We need an FPV racing quadcopter for our club pilots, in the four-inch frame class, with a long-nosed canopy like the big league machines have. The pilots like racing small craft in halls and on dry fields, but they want the body to be seen, so make the canopy at least 130 mm long. It has to go ready to fly, propellers on and battery strapped in, into a case compartment 210 by 210 mm and 85 mm deep. Keep it under 250 g all up, because of the registration rules. I want thrust of at least five times its weight for a few seconds, and three minutes of racing on one battery.

Everybody has 14.8 V packs with XT30 plugs, so stay with those. The camera is the usual nano size, 14 mm wide with an M2 thread in each side, and pilots set it anywhere from 25 to 50 degrees up. Spare control boards have M2 holes on a 25.5 mm square, and those must fit too. They crash a lot. Count on 100 N upward under the tip of the nose in a bad landing, and let them change a broken arm at the field without a soldering iron.

We'll build about 100 a year. Parts and labour together should stay under 350 euros. We're a small model workshop: we can't work carbon laminate here, and there's money for one small tool, not more. Tell me honestly what you can't prove on paper.

**Design reasoning**

**A long nose between two propellers**

The canopy and the case pull against each other, so I start there. At the front motors the nose must be about 26 mm wide to hold its shape, and I want roughly 5 mm of air to the blades on each side. With 3-inch propellers, 76 mm across, that asks for 26 + 10 + 76 = 112 mm between motor axes. With 4-inch ones it asks for 138 mm, and the craft would be 138 + 102 = 240 mm wide, too much for the 210 mm compartment. So I take the four-inch class frame, a true X with a 160 mm motor diagonal and 113 mm between neighbours, and fit three-blade propellers one size down. Ready to fly it is 113 + 76 = 189 mm square. The canopy runs from 92 mm ahead of the centre to 56.5 mm behind it, inside the propellers' reach.

**Thrust, and what the plug allows**

Each motor is a bought 1404 outrunner, 3,800 rpm/V, balanced and with its bell pressed on. I count on 3.9 N from each at 12 A and 40,000 rpm. Four of them would draw 48 A, but an XT30 carries 15 A lasting and 30 A in bursts, so the board must limit the total to 30 A. Thrust goes with power to the two-thirds: 3.9 × (7.5/12)^⅔ = 2.85 N a rotor, 11.4 N together. At 194 g the craft weighs 1.90 N, so that is 6.0 times its weight. The torque is then 0.030 × 2.85/3.9 = 0.022 N m, a little over the motor's lasting 0.020, which suits bursts of seconds only.

There is no gearing. The propeller sits on the bell, centred by the 1.5 mm shaft nose, and two M2 screws 5 mm apart carry the torque: 0.030 N m over 5 mm is 6 N each. A nylon patch locks them, because a liquid locker can crack polycarbonate.

For endurance I assume 8 A on average in a race. Three minutes take 0.40 Ah, and using only 80% of the pack that means 0.50 Ah. I choose 550 mAh, 62 g.

**A frame we can cut ourselves**

Carbon laminate would save about 16 g. We can't work it, and buying cut sets for a hundred craft eats into the 350 euros. The mass limit has room, so the frame is 7075-T6 aluminium, milled from flat sheet and anodised.

A one-piece X is the simplest frame, but one bent arm scraps all of it. Four loose arms need good location at each root. I take two U-shaped pairs, 3.5 mm thick, joined by a short bar and clamped between two 1.5 mm plates. The bars stay 13 mm apart, so the 10 mm battery strap passes between them and round the bottom plate. Each arm is 8 mm wide at the root and 5.2 mm at the neck, where the three motor leads still lie flat in their 4.4 mm sleeve. Full thrust at the outer bolt hole gives 3.9 N × 55.3 mm = 215 N mm on a section modulus of 5.8 × 3.5²/6 = 11.8 mm³. That is 18 MPa with the plates ignored, against a yield near 500. Crashes, not flight, decide how long an arm lasts.

In a crash the blades touch a gate first, but they bend or break, and then the arm's tip takes the knock. So each tip gets a soft TPU shoe that reaches 15.3 mm past the motor axis, 6.2 mm beyond the bell. At 400 a year it is the piece we make most of, and the one small mould goes there. Steel bushes pass the motor screws' clamp through its soft floor to the arm.

**One board, turned 45 degrees**

Separate flight and speed controllers would make a second deck under the canopy. I put both on one board, an octagon 42 mm across with the 25.5 mm hole pattern. Set square to the craft, its holes would lie 18 mm out over the arms, which leave no room for the screw heads. Turned 45 degrees, the heads lie between the arms under the top plate, and every second edge of the octagon faces a motor. The board floats on silicone grommets and clears the frame nuts by 1.5 mm sideways. The transmitter and receiver stand on pins on top of it.

**The canopy has to take the landing**

A formed plastic shell is light, but it needs a form, and then separate mounts for camera, antenna and feet. I sinter the canopy from PA12 powder in one piece with no tool, and leave the underside open so that the powder comes out. The nose wall is about 1.3 mm.

The 100 N blow lands 62.5 mm ahead of the front feet, and the feet are 55 mm apart fore and aft. The rear feet press on the plate with 100 × 62.5/55 = 114 N, and the two front screws hold 214 N, 107 N each, or 52 MPa on an M2's 2.07 mm², where even class 4.6 steel yields at 240. They go into M2 × 4 inserts. Two bulkheads, 4.4 mm thick, tie the feet to the shell, and gussets lead the nose's lower edges into the front feet. The top plate's 24 mm tongue sees 214 N × 9.8 mm on about 8.2 mm³, or 256 MPa, half of yield. In the nose itself I estimate 36 MPa against 48 for PA12. That margin is thin.

The camera sits between two cheeks 14.4 mm apart. A ramped pad inside each cheek closes the gap to 14.0 mm, and an M2 screw from each side clamps the tilt, from 20 to 68 degrees. The antenna stands behind it on a shoulder in the tail.

**Wires, assembly and a broken arm**

Three 24 AWG leads run from each motor along the top of the arm, under fabric tape, to their pads. Two 18 AWG battery leads leave at the rear through an arch in the bulkhead, sleeved and tied to the top plate, and end in the plug at the pack's side. The camera wires and the antenna's coax have loops, so the canopy can be lifted while they are connected.

We bolt arms and plates together first, then fit guards and motors, then the board, and solder the leads from above. The canopy goes on with its camera and antenna already fitted, screwed from below. The pack goes underneath on a rubber pad, 4 mm aft of centre to balance the nose, with a skid plate taped under it inside the strap. Propellers go on last, before the pack is plugged in.

To change an arm pair, the pilot takes off the pack, cuts the tape, unscrews the two motors and leaves them hanging on their leads. With the bottom plate's eight screws out, the plate comes away and the pair drops down; the other pair is loose too and goes back with the new one. Nothing is unsoldered.

**Check against the brief**

- Case, 210 × 210 × 85 mm: met, 189 × 189 × 75 mm from strap to antenna.
- Canopy at least 130 mm: met, 148.5 mm.
- Under 250 g: about 194 g by estimate, to be weighed.
- Five times its weight: 6.0 worked out, to be tested on a thrust stand.
- Three minutes: 3.3 at 8 A, to be tested; the 8 A is my assumption.
- 14.8 V, XT30, nano camera: met.
- Spare boards: their 25.5 mm holes fit; whether their outline clears the canopy when turned 45 degrees is to be tested.
- Tilt 25 to 50 degrees: met, 20 to 68. Whether the clamp holds in a crash is to be tested.
- 100 N under the nose: the top plate's tongue and the screws hold on paper; the plate's ears over the arms, the canopy and the grip of its inserts are to be tested.
- Arm change without soldering: to be tested. The layout allows it, but spanner access to the frame nuts under the canopy's edge has to be tried on the first build.
- 350 euros: not costed. Quotes for the bought parts and the mould, and our own hours, have to be added up before release. The home-milled flat frame, the canopy without a tool, the complete bought motors and the single mould serve it.

The craft lands on its battery, and a stone that pierces the soft pouch can start a fire. The strap alone would cover 10 of the pack's 74 mm. So a skid plate of 1.5 mm PA6, cut from flat sheet, lies between pack and strap. Thin double-sided tape holds it to the pack, and two notches for the strap keep it from sliding. Each spare pack needs its own plate. A stone with a 3 mm point has to shear π × 3 × 1.5 = 14 mm² of it, about 420 N at 30 MPa, or some 220 times the craft's weight. That doesn't tell how deep the plate dents the pouch, so it must be proved in drop tests before any craft goes to a pilot. I keep it flat so that packs of other lengths fit; the pack's ends and sides stay bare. A stone can still reach the pouch there, so this hazard is open: the pack needs a guard round them, which isn't in the model yet.

Some weak spots remain. There is no fuse, and the board's current limit can't stop a short in the leads ahead of it. Either a fuse goes into the plus lead at the pack, or the club agrees to fly without one; I have yet to ask. The board relies on the air of flight and should not stay powered on a bench without a fan. Motors and board are not sealed, so it stays a dry-weather machine.

design.py (build123d, millimetres) builds the pieces and their assembly, and ends with product, the parts list, where each made piece names the folder of its shop programs. Its other words: bodies: what moves as one, the first standing still; joins: how the copies of a body hold; joints: a tree, each at 0 in the pose drawn; holds_by: the pair that keeps a setting, or hand, or load; loose: taken away before the rest moves; cables: drawn only; order: each copy with the way it comes from, and how far; show: about six seconds of the product at work; in_place: wound, tied or threaded where it sits; yearly: how many are made in a year; spec: the ratings, loads, sizes and flows of such a product; drives: what moves each axis; balances: it walks, flies, swims or balances. Part 1 of 2:

FILE: design.py
"""Four-inch FPV racing quadcopter under a long printed nose canopy. The nose points to -y, its left side is +x."""
import functools
import math

from build123d import *


# ---- Fasteners: M2 throughout
M2, M2_CLEAR, M2_PRINTED, NUT_H, LOCK_NUT_H, LOCK_RING_D = 2.0, 2.2, 2.4, 1.6, 2.2, 3.8
BUTTON_D, BUTTON_H, M2_PITCH = 3.5, 1.2, 0.4
MOTOR_SCREW_L, PROP_SCREW_L, ROOT_SCREW_L, FRAME_SCREW_L, BOARD_SCREW_L, CANOPY_SCREW_L, CAMERA_SCREW_L = 7, 7, 5, 9, 9, 5, 5
INSERT_D, INSERT_L = 3.0, 4.0
WASHER_D, WASHER_T = 4.0, 0.3  # steel, under the camera screws
EDGE, LEAD_IN = 0.2, 0.3

# ---- Frame. Its heights count from the underside of the arms
MOTOR_R = 80.0  # half the motor diagonal
ARM_ANGLE = 45
ARM_T, PLATE_T = 3.5, 1.5
ARM_ROOT_W, ARM_TIP_W, ARM_ROOT_R = 8.0, 5.2, 28.0
ARM_BAR_Y, ARM_CROTCH_R, ARM_ELBOW_R = 6.5, 22.0, 8.0  # the bar that joins two arms to a U
LOBE_U, LOBE_V, LOBE_R, WAIST_R = 3.7, 3.5, 2.7, 3.3  # the motor seat's four lobes, and the hollow between two
NECK_U, NECK_W, SPIKE_U, SPIKE_W, SPIKE_TIP_W = 15.0, 7.4, 11.8, 4.2, 1.2
SEAT_FILLET, SEAT_HOLE = 2.2, 4.8
OUTER_BOLT = (17.5, 17.5)
INNER_BOLT = (7.0, 11.0)
EAR_W, TAB_W, TAB_X, PLATE_FILLET = 8.0, 9.0, 24.5, 1.5
TONGUE_W, TONGUE_Y, TONGUE_R, TOP_CORE_D, PLATE_WINDOW = 24.0, (-31.0, 38.5), 3.5, 32.0, 8.0
BOTTOM_W, BOTTOM_L = 22.0, 30.0
DECK_Z = ARM_T + PLATE_T
GUARD_WALL, GUARD_FLOOR, GUARD_PLAY, GUARD_ROUND, GUARD_DRAIN = 1.2, 1.0, 0.1, 0.5, 3.0
GUARD_NECK_U, GUARD_NOSE_U, GUARD_NOSE_W, GUARD_TIP_W, GUARD_TIP_R = 13.7, 15.3, 10.0, 5.2, 1.6
BUSH_D, BUSH_FLANGE_D, BUSH_FLANGE_T = 3.0, 4.2, 0.3  # steel: they carry the motor screws' clamp through the guard's soft floor
TAPE_R, TAPE_W, TAPE_T = 40.5, 19.0, 0.3
SLEEVE_U, SLEEVE_L, SLEEVE_T = 10.0, 12.5, 0.25
LEAD_D, LEAD_PITCH = 1.2, 1.3  # 24 AWG silicone wire

# ---- Motor, 1404 class, bought complete: its bell comes pressed on the shaft and balanced. Its heights count from the top of the arm
MOTOR_PCD = 9.0  # standard motor base: 4 x M2 on a 9 mm circle
FOOT_H, FOOT_R, FOOT_HUB_D, FOOT_FILLET = 2.6, 2.0, 7.6, 1.1
COLLAR_D, COLUMN_D, COLUMN_BORE = 6.8, 5.6, 3.4
BEARING_ID, BEARING_OD, BEARING_W = 2.0, 4.0, 2.0  # 672ZZ
BALL_CIRCLE, BALL_D, BALL_PLAY = 3.0, 0.7, 0.01
STATOR_Z, STATOR_H, STATOR_D, STATOR_YOKE_D, TEETH = 3.9, 4.0, 14.0, 7.8, 9
TOOTH_W, SHOE_T, SLOT_MOUTH = 1.3, 0.6, 1.0
COIL_R0, COIL_R1, COIL_T = 4.25, 6.15, 0.72
COLUMN_TOP = STATOR_Z + STATOR_H
AIR_GAP, MAGNETS, MAGNET_ARC = 0.2, 12, 26
BELL_D, RING_BORE, RING_Z, RING_TOP = 18.2, 16.6, 3.7, 8.8
CAP_TOP, CAP_RIM_TOP, CAP_CEILING, CAP_SKIRT_BORE, CAP_SKIRT_Z, HUB_D = 11.0, 9.7, 9.0, 15.8, 8.0, 8.0
WINDOWS, WINDOW_R0, WINDOW_R1, SPOKE_W, WINDOW_FILLET, WINDOW_BEVEL = 6, 4.5, 7.8, 1.6, 0.9, 0.4
SHIM_D, SHIM_T, CLIP_D, CLIP_T, CLIP_GROOVE_D, CLIP_GROOVE_W = 2.8, 0.2, 4.0, 0.4, 1.5, 0.45  # DIN 6799 1.5
HUB_Z = COLUMN_TOP + SHIM_T
END_PLAY = 0.05
CLIP_Z = -SHIM_T - END_PLAY - CLIP_T
SHAFT_FOOT, SHAFT_TOP, SHAFT_NOSE_D = -1.6, 14.4, 1.5
PROP_BOLT_GAP = 5.0  # standard T-mount: a 1.5 shaft and 2 x M2, 5 apart

PROP_HUB_D, PROP_HUB_H, PROP_LOBE_R, PROP_PLAY, BLADES, PROP_PITCH = 9.0, 4.4, 2.7, 0.03, 3, 50.0
BLADE_ROWS = [(3.6, 4.4, 0.0, 2.0), (8, 5.2, 0.0, 1.6), (13, 8.0, 0.3, 1.1), (20, 10.0, 0.5, 0.9),
              (27, 9.0, 0.2, 0.8), (33, 6.6, -0.6, 0.6), (36.5, 4.0, -1.4, 0.5), (37.9, 1.4, -2.0, 0.4)]  # radius, chord, sweep, thickness
BLADE_MAX_ANGLE, BLADE_RISE = 27, 0.04

# ---- Control board, turned so that an edge faces each arm
BOARD_PATTERN = 25.5  # standard whoop board mount, M2 in grommets
BOARD_W, BOARD_T, BOARD_CORNER, BOARD_HOLE = 42.0, 1.6, 12.2, 3.0
PHASE_U, PHASE_PITCH, PHASE_HOLE = 19.3, 4.3, 1.3  # three motor pads at each edge
SUPPLY_PADS, SUPPLY_HOLE = [(17.4, 9.1), (9.1, 17.4)], 2.5  # plus, minus; the leads lie flat on top of them
HEADER_PITCH, HEADER_W, HEADER_HOLE = 1.27, 1.6, 0.65
# Rows of pins: their edge's angle, the first pin across and along that edge, pins. Each module stands on its row and on two ground pins at its far side
HEADERS = {"camera": (0, 16.0, -8.2, 3), "transmitter": (0, 10.0, -8.2, 4), "transmitter feet": (0, 6.9, 4.0, 2),
           "receiver": (180, 10.0, -8.2, 4), "receiver feet": (180, 6.9, -2.4, 2)}
GROMMET_D, GROMMET_UNDER, GROMMET_OVER = 4.5, 2.7, 0.8
BOARD_Z = DECK_Z + GROMMET_UNDER
BOARD_BOLT_R = BOARD_PATTERN / math.sqrt(2)

MODULE_GAP, MODULE_T, PIN_D = 2.5, 0.8, 0.6  # transmitter and receiver stand on their pins
TRANSMITTER_BOX, RECEIVER_BOX = ((1.7, -9.3), (14.7, 5.2)), ((5.2, -9.3), (14.7, -1.2))  # corners, across and along their edge; the motor pads stay free
COAX_AT = (8.4, 1.4)  # between the two rows of pins
WIRE_D, WIRE_SLEEVE_H, COAX_D = 1.0, 3.0, 1.2  # the camera's wires and the antenna's cable

# ---- Camera and antenna
CAMERA_W, CAMERA_AHEAD, CAMERA_BEHIND, CAMERA_CORNER, CAMERA_THREAD = 14.0, 3.0, 6.5, 1.8, 3.5  # standard nano camera, M2 at each side
CAMERA_Y, CAMERA_Z, CAMERA_TILT, TILT_RANGE = 14.0, 35.8, 30, (20, 68)
LENS_D, LENS_END, LENS_CAP_D, LENS_CAP_L, LENS_CAP_T = 12.0, 10.6, 13.4, 5.6, 0.7
ANTENNA_Y, ANTENNA_Z, ANTENNA_LEAN = 39.0, 39.3, 24
ANTENNA_D, ANTENNA_H, STALK_D, STALK_L = 14.6, 9.5, 3.2, 15.0

# ---- Canopy
WALL = 1.3
# y, crown z, then x and z of: deck edge, shoulder root, shoulder edge, chine, lower edge; last the hollow of the scoop
HULL_ROWS = [
    (-92, 14.0, 1.0, 13.6, 1.5, 12.6, 3.0, 10.0, 3.3, 7.2, 2.8, 2.6, 0.0),
    (-90, 17.6, 1.3, 17.2, 2.0, 14.8, 3.7, 10.7, 4.3, 7.3, 3.7, 2.1, 0.0),
    (-87, 20.0, 2.0, 19.5, 2.8, 16.2, 4.8, 11.5, 5.6, 7.4, 4.9, 2.0, 0.0),
    (-80, 22.8, 3.8, 22.1, 4.7, 18.2, 6.9, 13.2, 8.2, 7.8, 7.6, 2.1, 0.0),
    (-72, 25.1, 5.5, 24.3, 6.4, 19.8, 9.1, 15.3, 10.4, 9.6, 9.8, 2.8, 0.0),
    (-62, 27.4, 6.7, 26.4, 7.8, 21.0, 11.4, 17.5, 12.0, 13.6, 10.9, 4.4, 0.0),
    (-52, 29.2, 7.4, 28.1, 9.0, 22.2, 13.2, 19.0, 13.6, 16.6, 11.7, 6.3, 0.0),
    (-41, 30.8, 7.9, 29.7, 10.0, 23.8, 14.9, 20.2, 15.3, 18.6, 12.8, 8.0, 0.0),
    (-28, 32.2, 8.6, 31.0, 10.7, 25.7, 16.5, 21.2, 17.4, 19.6, 15.1, 8.6, 0.0),
    (-19, 33.0, 9.3, 31.7, 10.7, 27.0, 15.5, 21.8, 19.8, 17.2, 18.2, 9.4, 0.3),
    (-10, 33.2, 10.0, 32.0, 10.7, 27.5, 13.8, 22.4, 21.8, 14.6, 21.0, 9.9, 0.5),
    (1.5, 33.2, 10.3, 32.0, 10.6, 27.6, 12.1, 23.6, 22.4, 12.8, 22.6, 10.3, 0.3),
]
NOSE_SOLID, BLEND = 5.0, 0.7
# The cheek and its hoop, from the intake round to the middle: lower edge, outer top edge, inner top edge
HOOP_ROWS = [
    (23.1, -3, 10.2, 15.0, -3, 27.5, 8.0, -3, 29.5),
    (23.3, 5, 9.5, 14.3, 5, 27.0, 8.0, 5, 29.5),
    (22.9, 13, 8.8, 14.1, 13, 24.9, 8.0, 13, 28.6),
    (22.4, 21, 7.8, 15.6, 21, 21.1, 7.8, 21, 25.0),
    (21.5, 29, 7.6, 17.0, 29, 18.6, 7.6, 28, 22.1),
    (19.6, 37, 10.0, 17.9, 37.5, 17.1, 9.0, 35.5, 19.6),
    (16.8, 45, 12.6, 16.9, 45.5, 16.6, 9.0, 42, 18.9),
    (10.6, 53, 13.9, 10.6, 53, 17.4, 5.6, 46.8, 19.0),
    (0, 56.5, 14.6, 0, 56.5, 18.1, 0, 48.3, 19.2),
]
HOOP_WALL, CHEEK_BELLY, HOOP_CREASE = 1.5, 0.1, 6  # the cheek meets the rear bow in a crease at this row
# The camera pod: y, underside z, side x, z where the side turns in, top x, top z
POD_ROWS = [
    (-1.5, 27.4, 10.8, 29.5, 10.6, 31.6),
    (9.7, 27.4, 10.6, 33.0, 9.6, 39.3),
    (11.5, 27.0, 10.5, 34.0, 8.7, 41.7),
    (18.5, 23.5, 10.1, 37.0, 8.1, 43.4),
    (25, 22.3, 9.0, 36.0, 7.5, 42.5),
    (30.5, 23.2, 7.2, 32.0, 5.2, 39.3),
    (34, 25.0, 6.4, 29.5, 5.0, 33.0),
    (38, 26.6, 5.4, 27.6, 5.0, 28.6),
]
BAY_W, BAY_END_Y, HOOD_Y, HOOD_UNDER = CAMERA_W + 0.4, 24.0, 18.0, (42.2, 41.0)
HOOD_LIP = [(HOOD_Y + 0.1, 42.5), (19.0, 44.2), (21.2, 43.9), (21.5, 42.5)]  # y, z: the raised visor on the hood
POD_SEAM, SEAM_DEPTH = [(21.4, 45), (22.0, 45), (24.4, 37), (23.8, 37)], 0.3  # behind the visor and down both sides
CHEEK_NOTCH = [(9.9, 39.5), (11.2, 39.5), (11.2, 43), (9.9, 43)]  # where the cheek's sloping face ends
OPENING_Y, OPENING_L, OPENING_W = -21.0, 13.0, 17.4
NOSE_VENT = [(-79, 14.7), (-77, 11.3), (-68.5, 18.3)]  # y, z
DECK_VENT = [(-27.3, 29.6), (-28.2, 26.0), (-12.5, 28.3)]
INTAKE_BROW = [(-5.5, 27.3), (-0.7, 23.2), (0, 14.3), (4, 14.3), (4, 27.3)]
INTAKE_LIP = [(-5, 8), (-1.5, 8), (0.8, 14.6), (12.5, 25.7), (11, 28), (11, 35), (-5, 35)]
SCREW_SEAT_X, SCREW_SEAT_D = 8.8, WASHER_D + 0.5
CLAMP_D, CLAMP_RAMP = 6.0, 0.7  # a ramped pad inside each cheek, which the screw draws against the camera
STALK_HOLE, STALK_SEAT_D, STALK_SEAT_T, COAX_WINDOW = STALK_D + 0.4, 6.0, 1.5, 2.6  # the stalk stands on a shoulder whose square window lets its U.FL plug through
POST_X, POST_Y, POST_D, POST_H = 8.5, (-27.5, 27.5), 6.2, 9.5  # the canopy's feet
PEGS, PEG_D, PEG_L, PEG_FOOT_D, PEG_FOOT_H = [(0, POST_Y[0]), (-POST_X, 32.0)], 1.9, 1.4, 4.0, 6.0  # they find the top plate
# Half of each bulkhead in x and z, and the wall's run in x a mm of y; the battery leads pass under an arch in the rear one
BULKHEADS = [([(11.0, DECK_Z), (14.6, 9.5), (16.3, 17.5)], 0.22), ([(20.9, 8.4), (18.5, 14.5), (8.0, 18.0)], -0.04)]
BULKHEAD_T, ARCH_W, ARCH_TOP = 4.4, 10.4, 11.6
# y and section of the gusset that leads the nose's lower edge into each front foot
GUSSET = [(-29, [(7.0, 5.4), (10.8, 5.4), (14.4, 9.5), (15.3, 15.0)]), (-36, [(10.0, 8.2), (12.0, 8.0), (13.2, 8.8), (14.0, 13.0)]),
          (-48, [(10.8, 7.6), (11.1, 7.3), (11.5, 7.5), (12.0, 10.0)])]

BATTERY_W, BATTERY_L, BATTERY_H, BATTERY_Y = 23.0, 74.0, 17.0, 4.0
PAD_T, PAD_LONG, PAD_WIDE = 3.0, (8.0, 30.0), (20.0, 15.0)
STRAP_W, STRAP_T, BATTERY_EDGE = 10.0, 1.0, 2.0
PLUG_W, PLUG_H, PLUG_L, PLUG_KEY, PLUG_PITCH, SOCKET_L, CUP_D, CUP_L = 10.2, 5.2, 11.0, 1.4, 5.0, 6.5, 2.6, 3.0  # standard XT30
PLUG_PAD_T = 1.5  # foam between the plug and the pack's soft pouch
CAN_D, CAN_L, CAN_GAP, CAN_RISE = 6.3, 14.0, 4.5, 3.6  # the capacitor nests between the leads behind the plug
POWER_LEAD_D, POWER_BEND = 2.4, 8.5  # 18 AWG silicone wire
WRAP_T, WRAP_TAIL, CUP_SLEEVE_L = 0.4, 4.0, 7.0  # heat-shrink on plug and socket
CHAFE_T, CHAFE_L = 0.6, 6.0  # the battery leads are sleeved and tied down on the top plate's tongue
TIE_Y, TIE_W, TIE_T, TIE_HEAD = 35.5, 1.8, 0.8, 3.0
CHAFE_Y, TIE_X = TIE_Y + 1, POWER_LEAD_D + CHAFE_T + TIE_T / 2
BALANCE_PLUG, BALANCE_Y = (4.1, 7.5, 14.9), -20.0  # standard JST-XH, five ways, for the charger
BATTERY_Z = -PLATE_T - PAD_T - BATTERY_H
SKID_T, SKID_OVER, SKID_ROUND = 1.5, 2.0, 0.9  # the plate under the pack reaches a little past its ends
SKID_Z = BATTERY_Z - SKID_T
LIFT = STRAP_T - SKID_Z  # from the floor to the underside of the arms

ON_Z = (Align.CENTER, Align.CENTER, Align.MIN)


def four(x, y):
    return [(x, y), (-x, y), (-x, -y), (x, -y)]


def inside_corners(face):
    """The sharp hollow corners of a face's outline."""
    ring = [Vector(0.05, 0).rotate(Axis.Z, 22.5 * k + 5) for k in range(16)]
    return [v for v in face.outer_wire().vertices() if sum(face.is_inside(Vector(v) + p) for p in ring) > 8]


# ================================================================ frame
def seat_outline(grow=0.0):
    """The arm's end round the motor axis, x outward along the arm."""
    rise = math.sqrt((LOBE_R + WAIST_R) ** 2 - LOBE_U ** 2)
    with BuildSketch() as seat:
        Rectangle(2 * LOBE_U, 2 * (LOBE_V + rise * (LOBE_R + grow) / (LOBE_R + WAIST_R)))
        with Locations((0, LOBE_V + rise), (0, -LOBE_V - rise)):
            Circle(WAIST_R - grow, mode=Mode.SUBTRACT)
        with Locations(*four(LOBE_U, LOBE_V)):
            Circle(LOBE_R + grow)
        tip, neck, spike, point = (w / 2 + grow for w in (ARM_TIP_W, NECK_W, SPIKE_W, SPIKE_TIP_W))
        Polygon((-NECK_U, tip), (-NECK_U, -tip), (0, -neck), (0, neck), align=None)
        Polygon((LOBE_U, spike), (LOBE_U, -spike), (SPIKE_U + grow, -point), (SPIKE_U + grow, point), align=None)
        fillet(inside_corners(seat.face()), SEAT_FILLET - grow)
        fillet(seat.vertices().group_by(Axis.X)[-1], 0.5 + grow)
    return seat.sketch


def motor_bolts():
    return PolarLocations(MOTOR_PCD / 2, 4, 45).locations


def arm_width(radius):
    return ARM_ROOT_W + (ARM_TIP_W - ARM_ROOT_W) * (radius - ARM_ROOT_R) / (MOTOR_R - NECK_U - ARM_ROOT_R)


def make_arm_pair():
    seat, bolts = seat_outline(), motor_bolts()
    arms = [Rot(0, 0, angle) for angle in (ARM_ANGLE, 180 - ARM_ANGLE)]
    root, tip, neck = ARM_ROOT_W / 2, ARM_TIP_W / 2, MOTOR_R - NECK_U
    with BuildPart() as pair:
        with BuildSketch() as plan:
            with Locations(*arms):
                Polygon((0, root), (0, -root), (ARM_ROOT_R, -root), (neck, -tip), (neck, tip), (ARM_ROOT_R, root), align=None)
            fillet(plan.vertices().filter_by_position(Axis.X, -0.1, 0.1).sort_by(Axis.Y)[-1], ARM_CROTCH_R)
            split(bisect_by=Plane.XZ.offset(-ARM_BAR_Y), keep=Keep.BOTTOM)
            fillet(plan.vertices().group_by(Axis.Y)[0], ARM_ELBOW_R)
            with Locations(*[arm * Pos(MOTOR_R, 0) for arm in arms]):
                add(seat)
                Circle(SEAT_HOLE / 2, mode=Mode.SUBTRACT)
                with Locations(*bolts):
                    Circle(M2_CLEAR / 2, mode=Mode.SUBTRACT)
            with Locations(*four(*OUTER_BOLT)[:2]):
                Circle(M2_CLEAR / 2, mode=Mode.SUBTRACT)
            with Locations(*four(*INNER_BOLT)[:2]):
                Circle(M2 / 2, mode=Mode.SUBTRACT)
        extrude(amount=ARM_T)
    return pair.part


FRAME_BOLTS, ROOT_BOLTS = four(*OUTER_BOLT), four(*INNER_BOLT)
BOARD_BOLTS = [(BOARD_BOLT_R, 0), (0, BOARD_BOLT_R), (-BOARD_BOLT_R, 0), (0, -BOARD_BOLT_R)]
POSTS = [(x, y) for y in POST_Y for x in (POST_X, -POST_X)]
EAR_SPAN = 2 * math.hypot(*OUTER_BOLT)


def make_top_plate():
    with BuildPart() as plate:
        with BuildSketch() as plan:
            Circle(TOP_CORE_D / 2)
            for angle in (ARM_ANGLE, -ARM_ANGLE):
                SlotCenterToCenter(EAR_SPAN, EAR_W, rotation=angle)
            SlotOverall(2 * TAB_X, TAB_W)
            with Locations((0, sum(TONGUE_Y) / 2)):
                RectangleRounded(TONGUE_W, TONGUE_Y[1] - TONGUE_Y[0], TONGUE_R)
            fillet(inside_corners(plan.face()), PLATE_FILLET)
            Circle(PLATE_WINDOW / 2, mode=Mode.SUBTRACT)
            with Locations(*FRAME_BOLTS, *ROOT_BOLTS, *BOARD_BOLTS, *POSTS, *PEGS, (TIE_X, TIE_Y), (-TIE_X, TIE_Y)):
                Circle(M2_CLEAR / 2, mode=Mode.SUBTRACT)
        extrude(amount=PLATE_T)
    return plate.part


def make_bottom_plate():
    with BuildPart() as plate:
        with BuildSketch() as plan:
            Rectangle(BOTTOM_W, BOTTOM_L)
            for angle in (ARM_ANGLE, -ARM_ANGLE):
                SlotCenterToCenter(EAR_SPAN, EAR_W, rotation=angle)
            fillet(inside_corners(plan.face()), PLATE_FILLET)
            with Locations(*FRAME_BOLTS, *ROOT_BOLTS):
                Circle(M2_CLEAR / 2, mode=Mode.SUBTRACT)
        extrude(amount=PLATE_T)
    return plate.part


def make_tip_guard():
    """A shoe round the arm's end, flush with its top; the motor screws' bushes hold it by its floor."""
    outside, mouth, pocket = (seat_outline(GUARD_PLAY + grow) for grow in (GUARD_WALL, LEAD_IN, 0))
    bolts = motor_bolts()
    with BuildPart() as guard:
        with BuildSketch(Plane.XY.offset(-GUARD_FLOOR)) as plan:
            Polygon((0, GUARD_NOSE_W / 2), (0, -GUARD_NOSE_W / 2), (GUARD_NOSE_U, -GUARD_TIP_W / 2), (GUARD_NOSE_U, GUARD_TIP_W / 2), align=None)
            fillet(plan.vertices().group_by(Axis.X)[-1], GUARD_TIP_R)
            add(outside)
            fillet(inside_corners(plan.face()), SEAT_FILLET - GUARD_PLAY - GUARD_WALL)
        extrude(amount=GUARD_FLOOR + ARM_T)
        fillet(guard.faces().filter_by(Plane.XY).edges(), GUARD_ROUND)
        split(bisect_by=Plane.YZ.offset(-GUARD_NECK_U))
        extrude(pocket, amount=ARM_T, dir=(0, 0, 1), mode=Mode.SUBTRACT)
        for z, outline in ((ARM_T - LEAD_IN, pocket), (ARM_T, mouth)):
            with BuildSketch(Plane.XY.offset(z)):
                add(outline)
        loft(ruled=True, mode=Mode.SUBTRACT)
        Hole(GUARD_DRAIN / 2)
        with Locations(*bolts):
            Hole(BUSH_D / 2)
    return guard.part


def make_guard_bush():
    """Its end bears on the arm, its flange under the guard."""
    with BuildPart() as bush:
        with Locations((0, 0, -GUARD_FLOOR)):
            Cylinder(BUSH_D / 2, GUARD_FLOOR, align=ON_Z)
            Cylinder(BUSH_FLANGE_D / 2, BUSH_FLANGE_T, align=(Align.CENTER, Align.CENTER, Align.MAX))
        Hole(M2_CLEAR / 2)
    return bush.part


def make_battery_pad():
    with BuildPart() as pad:
        with BuildSketch() as plan:
            Rectangle(*PAD_LONG)
            Rectangle(*PAD_WIDE)
            fillet(plan.vertices(), 1.5)
        extrude(amount=PAD_T)
    return pad.part


# ================================================================ canopy
def even(rows, count):
    """Rows at even steps, on curves that pass through the given ones and never overshoot them."""
    steps = [max(abs(v - u) for u, v in zip(a, b)) for a, b in zip(rows, rows[1:])]
    rates = [[(v - u) / h for u, v in zip(a, b)] for a, b, h in zip(rows, rows[1:], steps)]
    slopes = [rates[0], *([2 * p * q / (p + q) if p * q > 0 else 0 for p, q in zip(a, b)] for a, b in zip(rates, rates[1:])), rates[-1]]
    out = []
    for i in range(count):
        s, k = i * sum(steps) / (count - 1), 0
        while k < len(steps) - 1 and s > steps[k]:
            s, k = s - steps[k], k + 1
        t, h = s / steps[k], steps[k]
        out.append([(1 + 2 * t) * (1 - t) ** 2 * a + t * (1 - t) ** 2 * h * p + t * t * (3 - 2 * t) * b + t * t * (t - 1) * h * q
                    for a, b, p, q in zip(rows[k], rows[k + 1], slopes[k], slopes[k + 1])])
    return out


def section(corners, bows, blends):
    """A closed outline through corners. bows: how far the middle of each side is drawn aside; blends: how far each corner is rounded."""
    sides = []
    for k, (a, bow) in enumerate(zip(corners, bows)):
        n = (k + 1) % len(corners)
        b = corners[n]
        mid = (a + b) / 2 + bow * 2
        start, end = (p + (mid - p).normalized() * min(r, 0.3 * (b - a).length) for p, r in ((a, blends[k]), (b, blends[n])))
        sides.append((start, mid, end, b, blends[n]))
    edges = []
    for (start, mid, end, corner, blend), following in zip(sides, sides[1:] + sides[:1]):
        edges.append(Edge.make_bezier(start, mid, end))
        if blend:
            edges.append(Edge.make_bezier(end, corner, following[0]))
    return Wire(edges)


def hull_section(row, wall=0.0):
    """Across the nose. With wall: the room inside, which is open below."""
    y, crown, *flat, hollow = row
    half = list(zip(flat[0::2], flat[1::2]))
    rise = crown - half[0][1]
    if wall:
        half = [(max(x - wall * side, 0.4), z - wall * down) for (x, z), side, down in zip(half, (1, 1.05, 1.15, 1.15, 1.05), (1.15, 0.5, 0.6, 0.3, 0))]
        (x0, z0), (x1, z1) = half[-2:]
        half[-1] = (x1 + (x1 - x0) * 2 / (z0 - z1), z1 - 2)
    bows = [(-0.7 * hollow, -0.7 * hollow) if k == 2 else (0, 0) for k in range(len(half) - 1)]
    blends = [0 if wall else BLEND] * (len(half) - 1) + [0]
    corners = [Vector(x, y, z) for x, z in half] + [Vector(-x, y, z) for x, z in half[::-1]]
    bows = [Vector(x, 0, z) for x, z in bows] + [Vector()] + [Vector(-x, 0, z) for x, z in bows[::-1]] + [Vector(0, 0, rise)]
    return section(corners, bows, blends + blends[::-1])


def hoop_section(row):
    """An angle: the cheek's bellied outer wall and its top band."""
    low, top, inner = (Vector(*row[k:k + 3]) for k in (0, 3, 6))
    up, across = (top - low).normalized(), (inner - top).normalized()
    behind, under = (across - up * across.dot(up)).normalized(), (across * up.dot(across) - up).normalized()
    knee = top + (behind + under) * (HOOP_WALL / (1 + behind.dot(under)))
    belly = behind * -CHEEK_BELLY * max((top - low).length - 6, 0)
    corners = [low, top, inner, inner + under * HOOP_WALL, knee, low + behind * HOOP_WALL]
    return section(corners, [belly, Vector(), Vector(), Vector(), belly, Vector()], [0, BLEND, 0, 0, 0, 0])


def pod_section(y, under, side_x, side_z, top_x, top_z, sunk):
    half = [(side_x - sunk, under), (side_x - sunk, side_z), (top_x - sunk, top_z - sunk)]
    corners = [Vector(x, y, z) for x, z in half] + [Vector(-x, y, z) for x, z in half[::-1]]
    return section(corners, [Vector()] * 6, [0, 2 * BLEND, BLEND, BLEND, 2 * BLEND, 0])


def make_canopy():
    rows = even(HULL_ROWS, 26)
    room_rows = [r for r in rows if r[0] > HULL_ROWS[0][0] + NOSE_SOLID] + [[rows[-1][0] + 3, *rows[-1][1:]]]
    hull = Solid.make_loft([hull_section(r) for r in rows])
    room = Solid.make_loft([hull_section(r, WALL) for r in room_rows])
    other_side = [[-v if k % 3 == 0 else v for k, v in enumerate(r)] for r in HOOP_ROWS[-2::-1]]
    bows = [hoop_section(r) for r in HOOP_ROWS + other_side]
    hoop = [Solid.make_loft(run) for run in (bows[:HOOP_CREASE + 1], bows[HOOP_CREASE:-HOOP_CREASE], bows[-HOOP_CREASE - 1:])]
    pod, under_seam = (Solid.make_loft([pod_section(*r, sunk) for r in POD_ROWS], ruled=True) for sunk in (0, SEAM_DEPTH))
    reach = 30
    with BuildPart() as cheeks:
        add(hoop)
        with BuildSketch(Plane.YZ):
            Polygon(*INTAKE_LIP, align=None)
        extrude(amount=reach, both=True, mode=Mode.SUBTRACT)
    with BuildPart() as seam:
        with BuildSketch(Plane.YZ):
            Polygon(*POD_SEAM, align=None)
        extrude(amount=reach, both=True)
        add(under_seam, mode=Mode.SUBTRACT)
    with BuildPart() as canopy:
        # The nose: a shell with two vents and the intake's brow in each side, and the opening in its deck
        add(hull)
        add(room, mode=Mode.SUBTRACT)
        with BuildSketch(Plane.YZ):
            for window in (NOSE_VENT, DECK_VENT, INTAKE_BROW):
                Polygon(*window, align=None)
        extrude(amount=reach, both=True, mode=Mode.SUBTRACT)
        with BuildSketch(Plane.XY.offset(CAMERA_Z - CAMERA_W / 2)):
            with Locations((0, OPENING_Y + OPENING_L)):
                Ellipse(OPENING_W / 2, OPENING_L)
                Rectangle(OPENING_W, OPENING_L, align=(Align.CENTER, Align.MIN))
        extrude(amount=reach, mode=Mode.SUBTRACT)
        add(cheeks.part)
        # The camera pod: two cheeks, a hood and a tail that holds the antenna
        add(pod)
        with BuildSketch(Plane.YZ):
            front, floor, sky = POD_ROWS[0][0] - 1, CAMERA_Z - 16, CAMERA_Z + 16
            Polygon((front, floor), (BAY_END_Y, floor), (BAY_END_Y, HOOD_UNDER[1]), (HOOD_Y, HOOD_UNDER[0]), (HOOD_Y, sky), (front, sky), align=None)
        extrude(amount=BAY_W / 2, both=True, mode=Mode.SUBTRACT)
        with BuildSketch(Plane.YZ):
            Polygon(*HOOD_LIP, align=None)
        extrude(amount=CAMERA_W / 2, both=True)
        with BuildSketch(Plane.YZ):
            Polygon(*CHEEK_NOTCH, align=None)
        extrude(amount=reach, both=True, mode=Mode.SUBTRACT)
        add(seam.part, mode=Mode.SUBTRACT)
        with Locations(Pos(0, CAMERA_Y, CAMERA_Z) * Rot(0, 90, 0), Pos(0, CAMERA_Y, CAMERA_Z) * Rot(0, -90, 0)):
            with Locations((0, 0, CAMERA_W / 2)):
                Cone(CLAMP_D / 2, CLAMP_D / 2 + 2 * CLAMP_RAMP, BAY_W - CAMERA_W, align=ON_Z)
            Cylinder(M2_PRINTED / 2, SCREW_SEAT_X, align=ON_Z, mode=Mode.SUBTRACT)
            with Locations((0, 0, SCREW_SEAT_X)):
                Cylinder(SCREW_SEAT_D / 2, 4, align=ON_Z, mode=Mode.SUBTRACT)
        with Locations(Pos(0, ANTENNA_Y, ANTENNA_Z) * Rot(180 - ANTENNA_LEAN, 0, 0)):
            with Locations((0, 0, STALK_L)):
                Cylinder(STALK_SEAT_D / 2, 2 * STALK_SEAT_T)
            Cylinder(STALK_HOLE / 2, STALK_L, align=ON_Z, mode=Mode.SUBTRACT)
            with Locations((0, 0, STALK_L)):
                Box(COAX_WINDOW, COAX_WINDOW, 4, align=ON_Z, mode=Mode.SUBTRACT)
        # Two bulkheads with gussets, four feet for heat-set inserts and two pegs
        for y, (outline, run) in zip(POST_Y, BULKHEADS):
            for dy in (-BULKHEAD_T / 2, BULKHEAD_T / 2):
                with BuildSketch(Plane.XZ.offset(-y - dy)):
                    half = [(x + run * dy, z) for x, z in outline]
                    Polygon(*half, *[(-x, z) for x, z in half[::-1]], align=None)
            loft(ruled=True)
        for side in (1, -1):
            for y, outline in GUSSET:
                with BuildSketch(Plane.XZ.offset(-y)):
                    Polygon(*[(side * x, z) for x, z in outline[::side]], align=None)
            loft(ruled=True)
        with BuildSketch(Plane.XZ.offset(-POST_Y[1])):
            with Locations((0, DECK_Z)):
                RectangleRounded(ARCH_W, 2 * (ARCH_TOP - DECK_Z), 2.0)
        extrude(amount=BULKHEAD_T, both=True, mode=Mode.SUBTRACT)
        with Locations(*[(x, y, DECK_Z) for x, y in PEGS]):
            Cylinder(PEG_FOOT_D / 2, PEG_FOOT_H, align=ON_Z)
            Cylinder(PEG_D / 2, PEG_L, align=(Align.CENTER, Align.CENTER, Align.MAX))
        chamfer(canopy.faces().filter_by(Plane.XY).filter_by_position(Axis.Z, DECK_Z - PEG_L - 0.01, DECK_Z - PEG_L + 0.01).edges(), LEAD_IN)
        with Locations(*[(x, y, DECK_Z) for x, y in POSTS]):
            Cylinder(POST_D / 2, POST_H, align=ON_Z)
            Cylinder(INSERT_D / 2, INSERT_L + 1, align=ON_Z, mode=Mode.SUBTRACT)
            Cone(INSERT_D / 2 + LEAD_IN, INSERT_D / 2, LEAD_IN, align=ON_Z, mode=Mode.SUBTRACT)
    return canopy.part


# ================================================================ motor, bought
def turned(profile):
    """A half section (radius, z) as a sketch to revolve about Z."""
    with BuildSketch(Plane.XZ) as half:
        Polygon(*profile, align=None)
    return half.sketch


def foot_outline():
    with BuildSketch() as foot:
        Circle(FOOT_HUB_D / 2)
        for angle in (45, -45):
            SlotCenterToCenter(MOTOR_PCD, 2 * FOOT_R, rotation=angle)
        fillet(inside_corners(foot.face()), FOOT_FILLET)
    return foot.sketch


def make_motor_base():
    foot, bolts = foot_outline(), motor_bolts()
    with BuildPart() as base:
        extrude(foot, amount=FOOT_H, dir=(0, 0, 1))
        Cylinder(COLLAR_D / 2, STATOR_Z, align=ON_Z)
        Cylinder(COLUMN_D / 2, COLUMN_TOP, align=ON_Z)
        chamfer(base.faces().sort_by(Axis.Z)[-1].edges(), EDGE)
        Hole(COLUMN_BORE / 2)
        with Locations((0, 0, 0), (0, 0, COLUMN_TOP - BEARING_W)):
            Cylinder(BEARING_OD / 2, BEARING_W, align=ON_Z, mode=Mode.SUBTRACT)
        with Locations(*bolts):
            Hole(M2 / 2)
    return base.part


def window_outline():
    """One of the cap's windows, about +x."""
    pitch = 360 / WINDOWS
    with BuildSketch() as window:
        Circle(WINDOW_R1)
        Circle(WINDOW_R0, mode=Mode.SUBTRACT)
        for angle in (pitch / 2, -pitch / 2):
            Rectangle(BELL_D, SPOKE_W, rotation=angle, mode=Mode.SUBTRACT)
        add(window.faces().sort_by(Axis.X)[-1], mode=Mode.REPLACE)
        fillet(window.vertices(), WINDOW_FILLET)
    return window.sketch


PROP_BOLTS = [(0, PROP_BOLT_GAP / 2), (0, -PROP_BOLT_GAP / 2)]


def make_bell_cap():
    bore, hub, skirt, spigot, rim = BEARING_ID / 2, HUB_D / 2, CAP_SKIRT_BORE / 2, RING_BORE / 2, BELL_D / 2
    half = turned([(bore, HUB_Z), (hub, HUB_Z), (hub, CAP_CEILING), (skirt, CAP_CEILING), (skirt, CAP_SKIRT_Z), (spigot - EDGE, CAP_SKIRT_Z),
                   (spigot, CAP_SKIRT_Z + EDGE), (spigot, RING_TOP), (rim, RING_TOP), (rim, CAP_RIM_TOP - 2 * EDGE), (rim - 2 * EDGE, CAP_RIM_TOP),
                   (hub, CAP_TOP), (bore, CAP_TOP)])
    window = window_outline()
    with BuildPart() as cap:
        revolve(half, Axis.Z)
        with BuildSketch():
            with PolarLocations(0, WINDOWS):
                add(window)
            with Locations(*PROP_BOLTS):
                Circle(M2 / 2)
        extrude(amount=CAP_TOP, mode=Mode.SUBTRACT)
        crown = cap.faces().filter_by(GeomType.CONE).sort_by(SortBy.AREA)[-1]
        chamfer([edge for wire in crown.inner_wires() for edge in wire.edges()], WINDOW_BEVEL)
    return cap.part


def make_flux_ring():
    with BuildPart() as ring:
        with Locations((0, 0, RING_Z)):
            Cylinder(BELL_D / 2, RING_TOP - RING_Z, align=ON_Z)
        chamfer(ring.edges().filter_by(GeomType.CIRCLE), EDGE)
        Hole(RING_BORE / 2)
    return ring.part


def make_motor_shaft():
    """From the nose down: propeller pilot, journal, groove for the clip."""
    nose, journal, groove = SHAFT_NOSE_D / 2, BEARING_ID / 2, CLIP_GROOVE_D / 2
    half = turned([(0, SHAFT_TOP), (nose - EDGE, SHAFT_TOP), (nose, SHAFT_TOP - EDGE), (nose, CAP_TOP), (journal, CAP_TOP),
                   (journal, CLIP_Z + CLIP_GROOVE_W), (groove, CLIP_Z + CLIP_GROOVE_W), (groove, CLIP_Z), (journal, CLIP_Z),
                   (journal, SHAFT_FOOT + EDGE), (journal - EDGE, SHAFT_FOOT), (0, SHAFT_FOOT)])
    with BuildPart() as shaft:
        revolve(half, Axis.Z)
    return shaft.part


# ================================================================ electronics
def turn(angle, u, v):
    return tuple(Vector(u, v).rotate(Axis.Z, angle))[:2]


def phase_pads(angle):
    return [turn(angle, PHASE_U, k * PHASE_PITCH) for k in (-1, 0, 1)]


def header_pins(name):
    _, u, v, pins = HEADERS[name]
    return [(u + k * HEADER_PITCH, v) for k in range(pins)]


def header_pads(name):
    return [turn(HEADERS[name][0], *pin) for pin in header_pins(name)]


def board_outline():
    half, cut = BOARD_W / 2, BOARD_W / 2 - BOARD_CORNER
    return [turn(angle, half, v) for angle in range(0, 360, 90) for v in (-cut, cut)]


def make_control_board():
    wire_holes = [(PHASE_HOLE, [p for angle in range(0, 360, 90) for p in phase_pads(angle)]), (SUPPLY_HOLE, SUPPLY_PADS),
                  (HEADER_HOLE, [p for name in HEADERS for p in header_pads(name)])]
    with BuildPart() as board:
        with BuildSketch():
            Polygon(*board_outline(), align=None)
            for d, places in [(BOARD_HOLE, four(BOARD_PATTERN / 2, BOARD_PATTERN / 2)), *wire_holes]:
                with Locations(*places):
                    Circle(d / 2, mode=Mode.SUBTRACT)
        extrude(amount=BOARD_T)
    return board.part


def module(name, box):
    """A small board on a row of pins at each side, in the coordinates of its edge of the control board, whose top is z = 0."""
    (u0, v0), (u1, v1) = box
    with BuildPart() as card:
        with Locations(((u0 + u1) / 2, (v0 + v1) / 2, MODULE_GAP)):
            Box(u1 - u0, v1 - v0, MODULE_T, align=ON_Z)
        for pins in (header_pins(name), header_pins(f"{name} feet")):
            with Locations((Vector(pins[0]) + Vector(pins[-1])) / 2):
                Box(len(pins) * HEADER_PITCH, HEADER_W, MODULE_GAP, align=ON_Z)
            with Locations(*[(u, v, -BOARD_T - 0.5) for u, v in pins]):
                Cylinder(PIN_D / 2, BOARD_T + MODULE_GAP + MODULE_T + 1, align=ON_Z)
    return card.part


def make_video_transmitter():
    card = module("transmitter", TRANSMITTER_BOX)
    with BuildPart() as transmitter:
        add(card)
        with Locations((0, 0, MODULE_GAP + MODULE_T)):
            with Locations((8.2, -3.8)):
                Box(12.0, 7.0, 1.6, align=ON_Z)  # shield over the radio stage
            with Locations((3.8, 2.4)):
                Box(2.5, 4.0, 1.2, align=ON_Z)  # regulator
            with Locations(COAX_AT):
                Cylinder(1.1, 2.2, align=ON_Z)  # U.FL socket with the antenna's plug
    return transmitter.part


def make_radio_receiver():
    card = module("receiver", RECEIVER_BOX)
    with BuildPart() as receiver:
        add(card)
        with Locations((0, 0, MODULE_GAP + MODULE_T)):
            with Locations((12.7, -3.3)):
                Box(3.0, 3.0, 4.0, align=ON_Z)  # ceramic aerial
            with Locations((7.6, -5.6)):
                Box(4.0, 4.0, 0.9, align=ON_Z)  # radio chip
    return receiver.part


def make_grommet():
    with BuildPart() as grommet:
        Cylinder(GROMMET_D / 2, GROMMET_UNDER, align=ON_Z)
        with Locations((0, 0, GROMMET_UNDER)):
            Cylinder(BOARD_HOLE / 2, BOARD_T, align=ON_Z)
        with Locations((0, 0, GROMMET_UNDER + BOARD_T)):
            Cylinder(GROMMET_D / 2, GROMMET_OVER, align=ON_Z)
        Hole(M2 / 2)
    return grommet.part


CAMERA_PLUG = (0, 1.0, -CAMERA_W / 2 - 1.2)  # where the wires leave, forward


def make_camera():
    """About its pivot, looking along -y."""
    barrel = turned([(0, CAMERA_AHEAD), (LENS_D / 2 - 1, CAMERA_AHEAD), (LENS_D / 2 - 1, CAMERA_AHEAD + 2), (LENS_D / 2, CAMERA_AHEAD + 2),
                     (LENS_D / 2, LENS_END - 0.8), (LENS_D / 2 - 0.8, LENS_END), (3.6, LENS_END), (3.3, LENS_END - 0.7), (0, LENS_END - 0.2)])
    with BuildPart() as lens:
        revolve(barrel, Axis.Z)
    with BuildPart() as camera:
        with BuildSketch(Plane.XZ.offset(-CAMERA_BEHIND)):
            RectangleRounded(CAMERA_W, CAMERA_W, CAMERA_CORNER)
        extrude(amount=CAMERA_AHEAD + CAMERA_BEHIND)
        chamfer(camera.faces().sort_by(Axis.Y)[0].edges() + camera.faces().sort_by(Axis.Y)[-1].edges(), 0.6)
        add(lens.part, rotation=(90, 0, 0))
        with Locations(CAMERA_PLUG):
            Box(5.4, 4.5, 2.6, align=(Align.CENTER, Align.MIN, Align.CENTER))  # keyed three-way plug in its socket
        with Locations(Rot(0, 90, 0), Rot(0, -90, 0)):
            with Locations((0, 0, CAMERA_W / 2)):
                Hole(M2 / 2, CAMERA_THREAD)
    return camera.part


def make_lens_cap():
    with BuildPart() as cap:
        Cylinder(LENS_CAP_D / 2, LENS_CAP_L, align=ON_Z)
        chamfer(cap.edges().group_by(Axis.Z)[-1], LENS_CAP_T)
        Cylinder(LENS_D / 2, LENS_CAP_L - LENS_CAP_T, align=ON_Z, mode=Mode.SUBTRACT)
    return cap.part


def make_antenna():
    head, stalk = ANTENNA_D / 2, STALK_D / 2
    half = turned([(0, ANTENNA_H), (head, ANTENNA_H), (head, 0), (2.4, -1.2), (2.1, -4.5), (stalk, -5), (stalk, 0.4 - STALK_L), (stalk - 0.4, -STALK_L), (0, -STALK_L)])
    with BuildPart() as antenna:
        revolve(half, Axis.Z)
        fillet(antenna.edges().filter_by(GeomType.CIRCLE).group_by(SortBy.RADIUS)[-1], 1.0)
    return antenna.part


# ================================================================ supply
def make_battery():
    with BuildPart() as battery:
        Box(BATTERY_W, BATTERY_L, BATTERY_H, align=ON_Z)
        fillet(battery.edges(), BATTERY_EDGE)
        with Locations((-BATTERY_W / 2, BALANCE_Y, BATTERY_H / 2)):
            Box(*BALANCE_PLUG, align=(Align.MAX, Align.CENTER, Align.CENTER))
            Box(2.4, BATTERY_L / 2 + BALANCE_Y - BATTERY_EDGE, 7.0, align=(Align.CENTER, Align.MAX, Align.CENTER))  # its flat lead
    return battery.part


def make_skid_plate():
    """Taped under the pack; the strap runs in its two notches and so keeps it from sliding."""
    with BuildPart() as plate:
        with BuildSketch() as plan:
            Rectangle(BATTERY_W, BATTERY_L + 2 * SKID_OVER)
            with Locations((BATTERY_W / 2, -BATTERY_Y), (-BATTERY_W / 2, -BATTERY_Y)):
                Rectangle(2 * BATTERY_EDGE, STRAP_W + 2 * SKID_ROUND, mode=Mode.SUBTRACT)
            fillet(plan.vertices(), SKID_ROUND)
        extrude(amount=SKID_T)
    return plate.part


def make_battery_strap():
    """Round the skid plate, the battery, the plug at its side and the bottom plate; its end runs through the buckle and doubles back at the other side."""
    side, over_plug, middle = BATTERY_W / 2, BATTERY_W / 2 + PLUG_PAD_T + PLUG_H, BATTERY_Z + BATTERY_H / 2
    with BuildPart() as strap:
        with BuildSketch(Plane.XZ):
            with BuildSketch(mode=Mode.PRIVATE) as loop:
                Polygon((side, 0), (-side, 0), (-side, SKID_Z), (side - BATTERY_EDGE / 2, SKID_Z),
                        (over_plug, middle - PLUG_W / 2 + PLUG_KEY / 2), (over_plug, middle + PLUG_W / 2), align=None)
                fillet(loop.vertices().group_by(Axis.Y)[0], BATTERY_EDGE)
            add(loop.sketch)
            offset(amount=STRAP_T)
            add(loop.sketch, mode=Mode.SUBTRACT)
        extrude(amount=STRAP_W / 2, both=True)
        with Locations((-BATTERY_W / 2 - 1.5 * STRAP_T, 0, BATTERY_Z + BATTERY_H / 2)):
            Box(STRAP_T, STRAP_W, BATTERY_H - 2 * BATTERY_EDGE)
            with Locations((-0.3, 0, BATTERY_H / 2 - BATTERY_EDGE)):
                Box(2 * STRAP_T, STRAP_W + 3, 4)
    return strap.part


def xt30_body(start, length, shrink=0.0):
    """Along +x, keyed by two cut corners at the minus pole."""
    with BuildPart() as body:
        with BuildSketch(Plane.YZ.offset(start)) as face:
            Rectangle(PLUG_W - 2 * shrink, PLUG_H - 2 * shrink)
            chamfer(face.vertices().group_by(Axis.X)[-1], PLUG_KEY - shrink / 2)
        extrude(amount=length)
    return body.part


def poles(x):
    return [Pos(x, side * PLUG_PITCH / 2, 0) * Rot(0, 90, 0) for side in (1, -1)]


def make_battery_plug():
    body, mouth = xt30_body(0, PLUG_L), xt30_body(PLUG_L / 2, PLUG_L / 2, 0.6)
    with BuildPart() as plug:
        add(body)
        add(mouth, mode=Mode.SUBTRACT)
        with Locations(*poles(-CUP_L)):
            Cylinder(CUP_D / 2, CUP_L, align=ON_Z)
            Cylinder(1.0, CUP_L + PLUG_L - 1, align=ON_Z)
    return plug.part


def make_battery_socket():
    body, nose = xt30_body(PLUG_L, SOCKET_L), xt30_body(PLUG_L / 2, PLUG_L / 2, 0.6)
    with BuildPart() as socket:
        add(body)
        add(nose)
        with Locations(*poles(PLUG_L + SOCKET_L)):
            Cylinder(CUP_D / 2, CUP_L, align=ON_Z)
        with Locations(*poles(0)):
            Cylinder(1.0, PLUG_L, align=ON_Z, mode=Mode.SUBTRACT)
    return socket.part


def make_plug_pad():
    """Stuck to the plug; the socket slides over its free end."""
    with BuildPart() as pad:
        with Locations((0, 0, -PLUG_H / 2)):
            Box(PLUG_L + SOCKET_L, PLUG_W - PLUG_KEY, PLUG_PAD_T, align=(Align.MIN, Align.CENTER, Align.MAX))
    return pad.part


def make_capacitor():
    """It lies on the two leads, its legs bent down onto the plug's solder cups."""
    leg, rise, end = 0.6, CAN_RISE, -CAN_GAP
    with BuildPart() as capacitor:
        with Locations(Pos(end, 0, rise) * Rot(0, -90, 0)):
            Cylinder(CAN_D / 2, CAN_L, align=ON_Z)
        fillet(capacitor.edges().filter_by(GeomType.CIRCLE), 0.6)
        for side in (1, -1):
            with BuildSketch(Plane.YZ.offset(end - 0.5)):
                with Locations((side * 1.25, rise)):
                    Circle(leg / 2)
            with BuildSketch(Plane.YZ.offset(-CUP_L)):
                with Locations((side * PLUG_PITCH / 2, (CUP_D + leg) / 2)):
                    Circle(leg / 2)
            loft()
            with BuildSketch(Plane.YZ.offset(-CUP_L)):
                with Locations((side * PLUG_PITCH / 2, (CUP_D + leg) / 2)):
                    Circle(leg / 2)
            extrude(amount=CUP_L - 0.5)
    return capacitor.part


def make_plug_sleeve():
    """Shrunk over cups, legs, capacitor and leads; its hot-melt lining fills the room between them and makes them one stiff piece."""
    can, floor, wide = make_capacitor(), CUP_D / 2 + WRAP_T, (PLUG_PITCH + CUP_D) / 2 + WRAP_T
    over_can = (CAN_RISE + CAN_D / 2 + WRAP_T, CAN_D / 2, CAN_D / 2 - WRAP_T)
    # x, then the top's height, half width and corner radius
    rows = [(0, PLUG_H / 2 - EDGE, wide - EDGE, CUP_D / 2), (-CAN_GAP + WRAP_T, *over_can), (-CAN_GAP - CAN_L, *over_can),
            (-CAN_GAP - CAN_L - WRAP_TAIL, floor, wide - EDGE, CUP_D / 2)]
    with BuildPart() as sleeve:
        for x, top, narrow, radius in rows:
            with BuildSketch(Plane.YZ.offset(x)) as wrap:
                Polygon((wide, -floor), (narrow, top), (-narrow, top), (-wide, -floor), align=None)
                fillet(wrap.vertices().group_by(Axis.Y)[-1], radius)
                fillet(wrap.vertices().group_by(Axis.Y)[0], CUP_D / 2)
        loft(ruled=True)
        with Locations(*poles(0)):
            Cylinder(POWER_LEAD_D / 2, -rows[-1][0], align=(Align.CENTER, Align.CENTER, Align.MAX), mode=Mode.SUBTRACT)
            Cylinder(CUP_D / 2 + EDGE / 2, CUP_L, align=(Align.CENTER, Align.CENTER, Align.MAX), mode=Mode.SUBTRACT)
        add(can, mode=Mode.SUBTRACT)
    return sleeve.part


def make_cup_sleeve():
    """Shrunk over one of the socket's cups and its lead."""
    cup, lead = CUP_D / 2, POWER_LEAD_D / 2
    half = turned([(cup, 0), (cup + WRAP_T, 0), (cup + WRAP_T, CUP_L + 1), (lead + WRAP_T, CUP_SLEEVE_L), (lead, CUP_SLEEVE_L), (lead, CUP_L), (cup, CUP_L)])
    with BuildPart() as sleeve:
        revolve(half, Axis.Z)
    return sleeve.part


CHAFE_H = POWER_LEAD_D + 2 * CHAFE_T


def make_chafe_sleeve():
    """Round both battery leads, under the tie and out over the plate's edge."""
    with BuildPart() as sleeve:
        with BuildSketch(Plane.XZ):
            SlotOverall(CHAFE_H + POWER_LEAD_D, CHAFE_H)
            SlotOverall(2 * POWER_LEAD_D, POWER_LEAD_D, mode=Mode.SUBTRACT)
        extrude(amount=CHAFE_L / 2, both=True)
    return sleeve.part

def make_cable_tie():
    """Round the chafe sleeve and through two holes in the top plate, whose underside is z = 0."""
    with BuildPart() as tie:
        with BuildSketch(Plane.XZ):
            with BuildSketch(mode=Mode.PRIVATE) as loop:
                Rectangle(2 * TIE_X - TIE_T, PLATE_T + CHAFE_H, align=(Align.CENTER, Align.MIN))
                fillet(loop.vertices().group_by(Axis.Y)[-1], CHAFE_H / 2)
            add(loop.sketch)
            offset(amount=TIE_T)
            add(loop.sketch, mode=Mode.SUBTRACT)
        extrude(amount=TIE_W / 2, both=True)
        with Locations((0, 0, -TIE_T / 2)):
            Box(TIE_HEAD, TIE_HEAD, TIE_HEAD - TIE_T, align=(Align.CENTER, Align.CENTER, Align.MAX))
    return tie.part


def make_wire_sleeve():
    """Shrunk on the camera's three wires and stuck to the board, so that their solder joints take no bending."""
    length = 2 * HEADER_PITCH + WIRE_D
    with BuildPart() as sleeve:
        with BuildSketch():
            SlotOverall(length + 4 * SLEEVE_T, WIRE_D + 4 * SLEEVE_T)
            SlotOverall(length, WIRE_D, mode=Mode.SUBTRACT)
        extrude(amount=WIRE_SLEEVE_H)
    return sleeve.part


# ================================================================ bought parts of the drives
def make_stator_core():
    with BuildPart() as core:
        with BuildSketch(Plane.XY.offset(STATOR_Z)):
            Circle(STATOR_D / 2)
            Circle(STATOR_D / 2 - SHOE_T, mode=Mode.SUBTRACT)
            with PolarLocations(STATOR_D / 2, TEETH, 180 / TEETH):
                Rectangle(3, SLOT_MOUTH, mode=Mode.SUBTRACT)
            with PolarLocations(0, TEETH):
                Rectangle(STATOR_D / 2 - SHOE_T / 2, TOOTH_W, align=(Align.MIN, Align.CENTER))
            Circle(STATOR_YOKE_D / 2)
            Circle(COLUMN_D / 2, mode=Mode.SUBTRACT)
        extrude(amount=STATOR_H)
    return core.part


def make_stator_winding():
    """Nine coils, and the ring of wire under them that joins them in three phases."""
    with BuildPart() as coil:
        with BuildSketch(Plane.YZ.offset(COIL_R0)):
            with Locations((0, STATOR_Z + STATOR_H / 2)):
                RectangleRounded(TOOTH_W + 2 * COIL_T, STATOR_H + 2 * COIL_T, COIL_T + 0.2)
                Rectangle(TOOTH_W, STATOR_H, mode=Mode.SUBTRACT)
        extrude(amount=COIL_R1 - COIL_R0)
    with BuildPart() as winding:
        with Locations((0, 0, STATOR_Z - COIL_T - 0.1)):
            Cylinder(COIL_R1 - 0.4, 0.4, align=ON_Z)
            Cylinder(COIL_R0 + 0.7, 0.4, align=ON_Z, mode=Mode.SUBTRACT)
        with PolarLocations(0, TEETH):
            add(coil.part)
    return winding.part


def make_magnet():
    inner, outer = STATOR_D / 2 + AIR_GAP, RING_BORE / 2
    half = turned([(inner, CAP_SKIRT_Z - STATOR_H), (outer, CAP_SKIRT_Z - STATOR_H), (outer, CAP_SKIRT_Z), (inner, CAP_SKIRT_Z)])
    with BuildPart() as magnet:
        revolve(half, Axis.Z, MAGNET_ARC)
    return magnet.part


def ring(outside, bore, height):
    with BuildPart() as part:
        Cylinder(outside / 2, height, align=ON_Z)
        Hole(bore / 2)
    return part.part


def make_bearing_inner():
    with BuildPart() as bearing:
        add(ring(SHIM_D - 0.1, BEARING_ID, BEARING_W))
        with Locations((0, 0, BEARING_W / 2)):
            Torus(BALL_CIRCLE / 2, BALL_D / 2 + BALL_PLAY, mode=Mode.SUBTRACT)
    return bearing.part


def make_bearing_outer():
    """With its balls and its two sunk shields."""
    shield, race, outside = SHIM_D / 2, COLUMN_BORE / 2, BEARING_OD / 2
    half = turned([(race, 0), (outside - 0.1, 0), (outside, 0.1), (outside, BEARING_W - 0.1), (outside - 0.1, BEARING_W), (race, BEARING_W),
                   (race, BEARING_W - 0.1), (shield, BEARING_W - 0.1), (shield, 0.1), (race, 0.1)])
    with BuildPart() as bearing:
        revolve(half, Axis.Z)
        with Locations((0, 0, BEARING_W / 2)):
            Torus(BALL_CIRCLE / 2, BALL_D / 2)
    return bearing.part


def make_shim():
    return ring(SHIM_D, BEARING_ID + 0.05, SHIM_T)


def make_clip():
    with BuildPart() as clip:
        with BuildSketch():
            Circle(CLIP_D / 2)
            Circle(CLIP_GROOVE_D / 2, mode=Mode.SUBTRACT)
            Rectangle(CLIP_D, 0.85 * CLIP_GROOVE_D, align=(Align.MIN, Align.CENTER), mode=Mode.SUBTRACT)
        extrude(amount=CLIP_T)
    return clip.part


def make_propeller_ccw():
    """It turns anticlockwise, seen from above."""
    with BuildPart() as blade:
        for radius, chord, sweep, thickness in BLADE_ROWS:
            angle = min(math.degrees(math.atan(PROP_PITCH / (2 * math.pi * radius))), BLADE_MAX_ANGLE)
            with BuildSketch(Plane.YZ.offset(radius)):
                with Locations((sweep, PROP_HUB_H / 2 + BLADE_RISE * (radius - BLADE_ROWS[0][0]))):
                    Ellipse(chord / 2, thickness / 2, rotation=angle)
        loft()
    with BuildPart() as prop:
        with BuildSketch():
            Circle(PROP_HUB_D / 2)
            with PolarLocations(PROP_HUB_D / 2, BLADES):
                Circle(PROP_LOBE_R)
        extrude(amount=PROP_HUB_H)
        with PolarLocations(0, BLADES):
            add(blade.part)
        Hole(SHAFT_NOSE_D / 2 + PROP_PLAY)
        with Locations(*PROP_BOLTS):
            Hole(M2_CLEAR / 2)
    return prop.part


def make_propeller_cw():
    other_hand = make_propeller_ccw()
    with BuildPart() as prop:
        mirror(other_hand, about=Plane.XZ)
    return prop.part


LEADS_W, LEADS_H = 2 * LEAD_PITCH + LEAD_D + 0.1 + 2 * SLEEVE_T, LEAD_D + 0.1 + 2 * SLEEVE_T  # three leads in their sleeve


def make_lead_sleeve():
    with BuildPart() as sleeve:
        with BuildSketch(Plane.YZ.offset(-SLEEVE_U)):
            with Locations((0, LEADS_H / 2)):
                SlotOverall(LEADS_W, LEADS_H)
                SlotOverall(LEADS_W - 2 * SLEEVE_T, LEADS_H - 2 * SLEEVE_T, mode=Mode.SUBTRACT)
        extrude(amount=-SLEEVE_L)
    return sleeve.part


def make_arm_tape():
    """Wound round the arm, the leads and the end of their sleeve."""
    with BuildPart() as tape:
        for grow, mode in ((TAPE_T, Mode.ADD), (0, Mode.SUBTRACT)):
            for radius in (TAPE_R, TAPE_R + TAPE_W):
                half = [(arm_width(radius) / 2 + grow, -grow), (arm_width(radius) / 2 + grow, ARM_T + grow / 2), (LEADS_W / 2 + grow, ARM_T + LEADS_H + grow)]
                with BuildSketch(Plane.YZ.offset(radius)) as wrap:
                    Polygon(*half, *[(-v, z) for v, z in half[::-1]], align=None)
                    fillet(wrap.vertices().group_by(Axis.Y)[-1], 0.8 + grow)
            loft(ruled=True, mode=mode)
    return tape.part


# ================================================================ standard parts
def make_button_screw(length):
    with BuildPart() as screw:
        Cylinder(BUTTON_D / 2, BUTTON_H, align=ON_Z)
        fillet(screw.edges().group_by(Axis.Z)[-1], 0.8)
        Cylinder(M2 / 2, length, align=(Align.CENTER, Align.CENTER, Align.MAX))
        with BuildSketch(Plane.XY.offset(BUTTON_H)):
            RegularPolygon(0.65, 6, major_radius=False)
        extrude(amount=-0.9, mode=Mode.SUBTRACT)
    return screw.part


def make_lock_nut():
    with BuildPart() as nut:
        with BuildSketch():
            RegularPolygon(M2, 6, major_radius=False)
        extrude(amount=NUT_H)
        Cylinder(LOCK_RING_D / 2, LOCK_NUT_H, align=ON_Z)
        Hole(M2 / 2)
    return nut.part


def make_washer():
    return ring(WASHER_D, M2_CLEAR, WASHER_T)


def make_insert():
    with BuildPart() as insert:
        Cylinder(INSERT_D / 2, INSERT_L, align=(Align.CENTER, Align.CENTER, Align.MAX))
        Hole(M2 / 2)
    return insert.part


# ================================================================ places
FRAME = Pos(0, 0, LIFT)
FLIP = Rot(180, 0, 0)
ROTORS = [(135, -1), (225, 1), (315, -1), (45, 1)]  # arm angle and hand: rear right, front right, front left, rear left
ARMS = [FRAME * Rot(0, 0, angle) for angle, _ in ROTORS]
TIPS = [arm * Pos(MOTOR_R, 0, 0) for arm in ARMS]
MOTORS = [tip * Pos(0, 0, ARM_T) for tip in TIPS]
BEARING_ZS, SHIM_ZS = (0, COLUMN_TOP - BEARING_W), (-SHIM_T, COLUMN_TOP)
BOARD = FRAME * Pos(0, 0, BOARD_Z) * Rot(0, 0, ARM_ANGLE)
TRANSMITTER, RECEIVER = (BOARD * Pos(0, 0, BOARD_T) * Rot(0, 0, HEADERS[name][0]) for name in ("transmitter", "receiver"))
CAMERA = FRAME * Pos(0, CAMERA_Y, CAMERA_Z) * Rot(-CAMERA_TILT, 0, 0)
LENS = CAMERA * Rot(90, 0, 0)
PIVOTS = [CAMERA * Rot(0, 90 * side, 0) * Pos(0, 0, SCREW_SEAT_X) for side in (1, -1)]
ANTENNA = FRAME * Pos(0, ANTENNA_Y, ANTENNA_Z) * Rot(-ANTENNA_LEAN, 0, 0)
# The plug lies on edge against the pack's left side, under the strap, its mouth forward; the socket stays free to be pulled
PLUG = FRAME * Plane(((BATTERY_W + PLUG_H) / 2 + PLUG_PAD_T, PLUG_L / 2, BATTERY_Z + BATTERY_H / 2), x_dir=(0, -1, 0), z_dir=(1, 0, 0)).location
CHAFE = FRAME * Pos(0, CHAFE_Y, DECK_Z + CHAFE_H / 2)

if __name__ == "__main__":
    arm_pair, guard, tape, sleeve = make_arm_pair(), make_tip_guard(), make_arm_tape(), make_lead_sleeve()
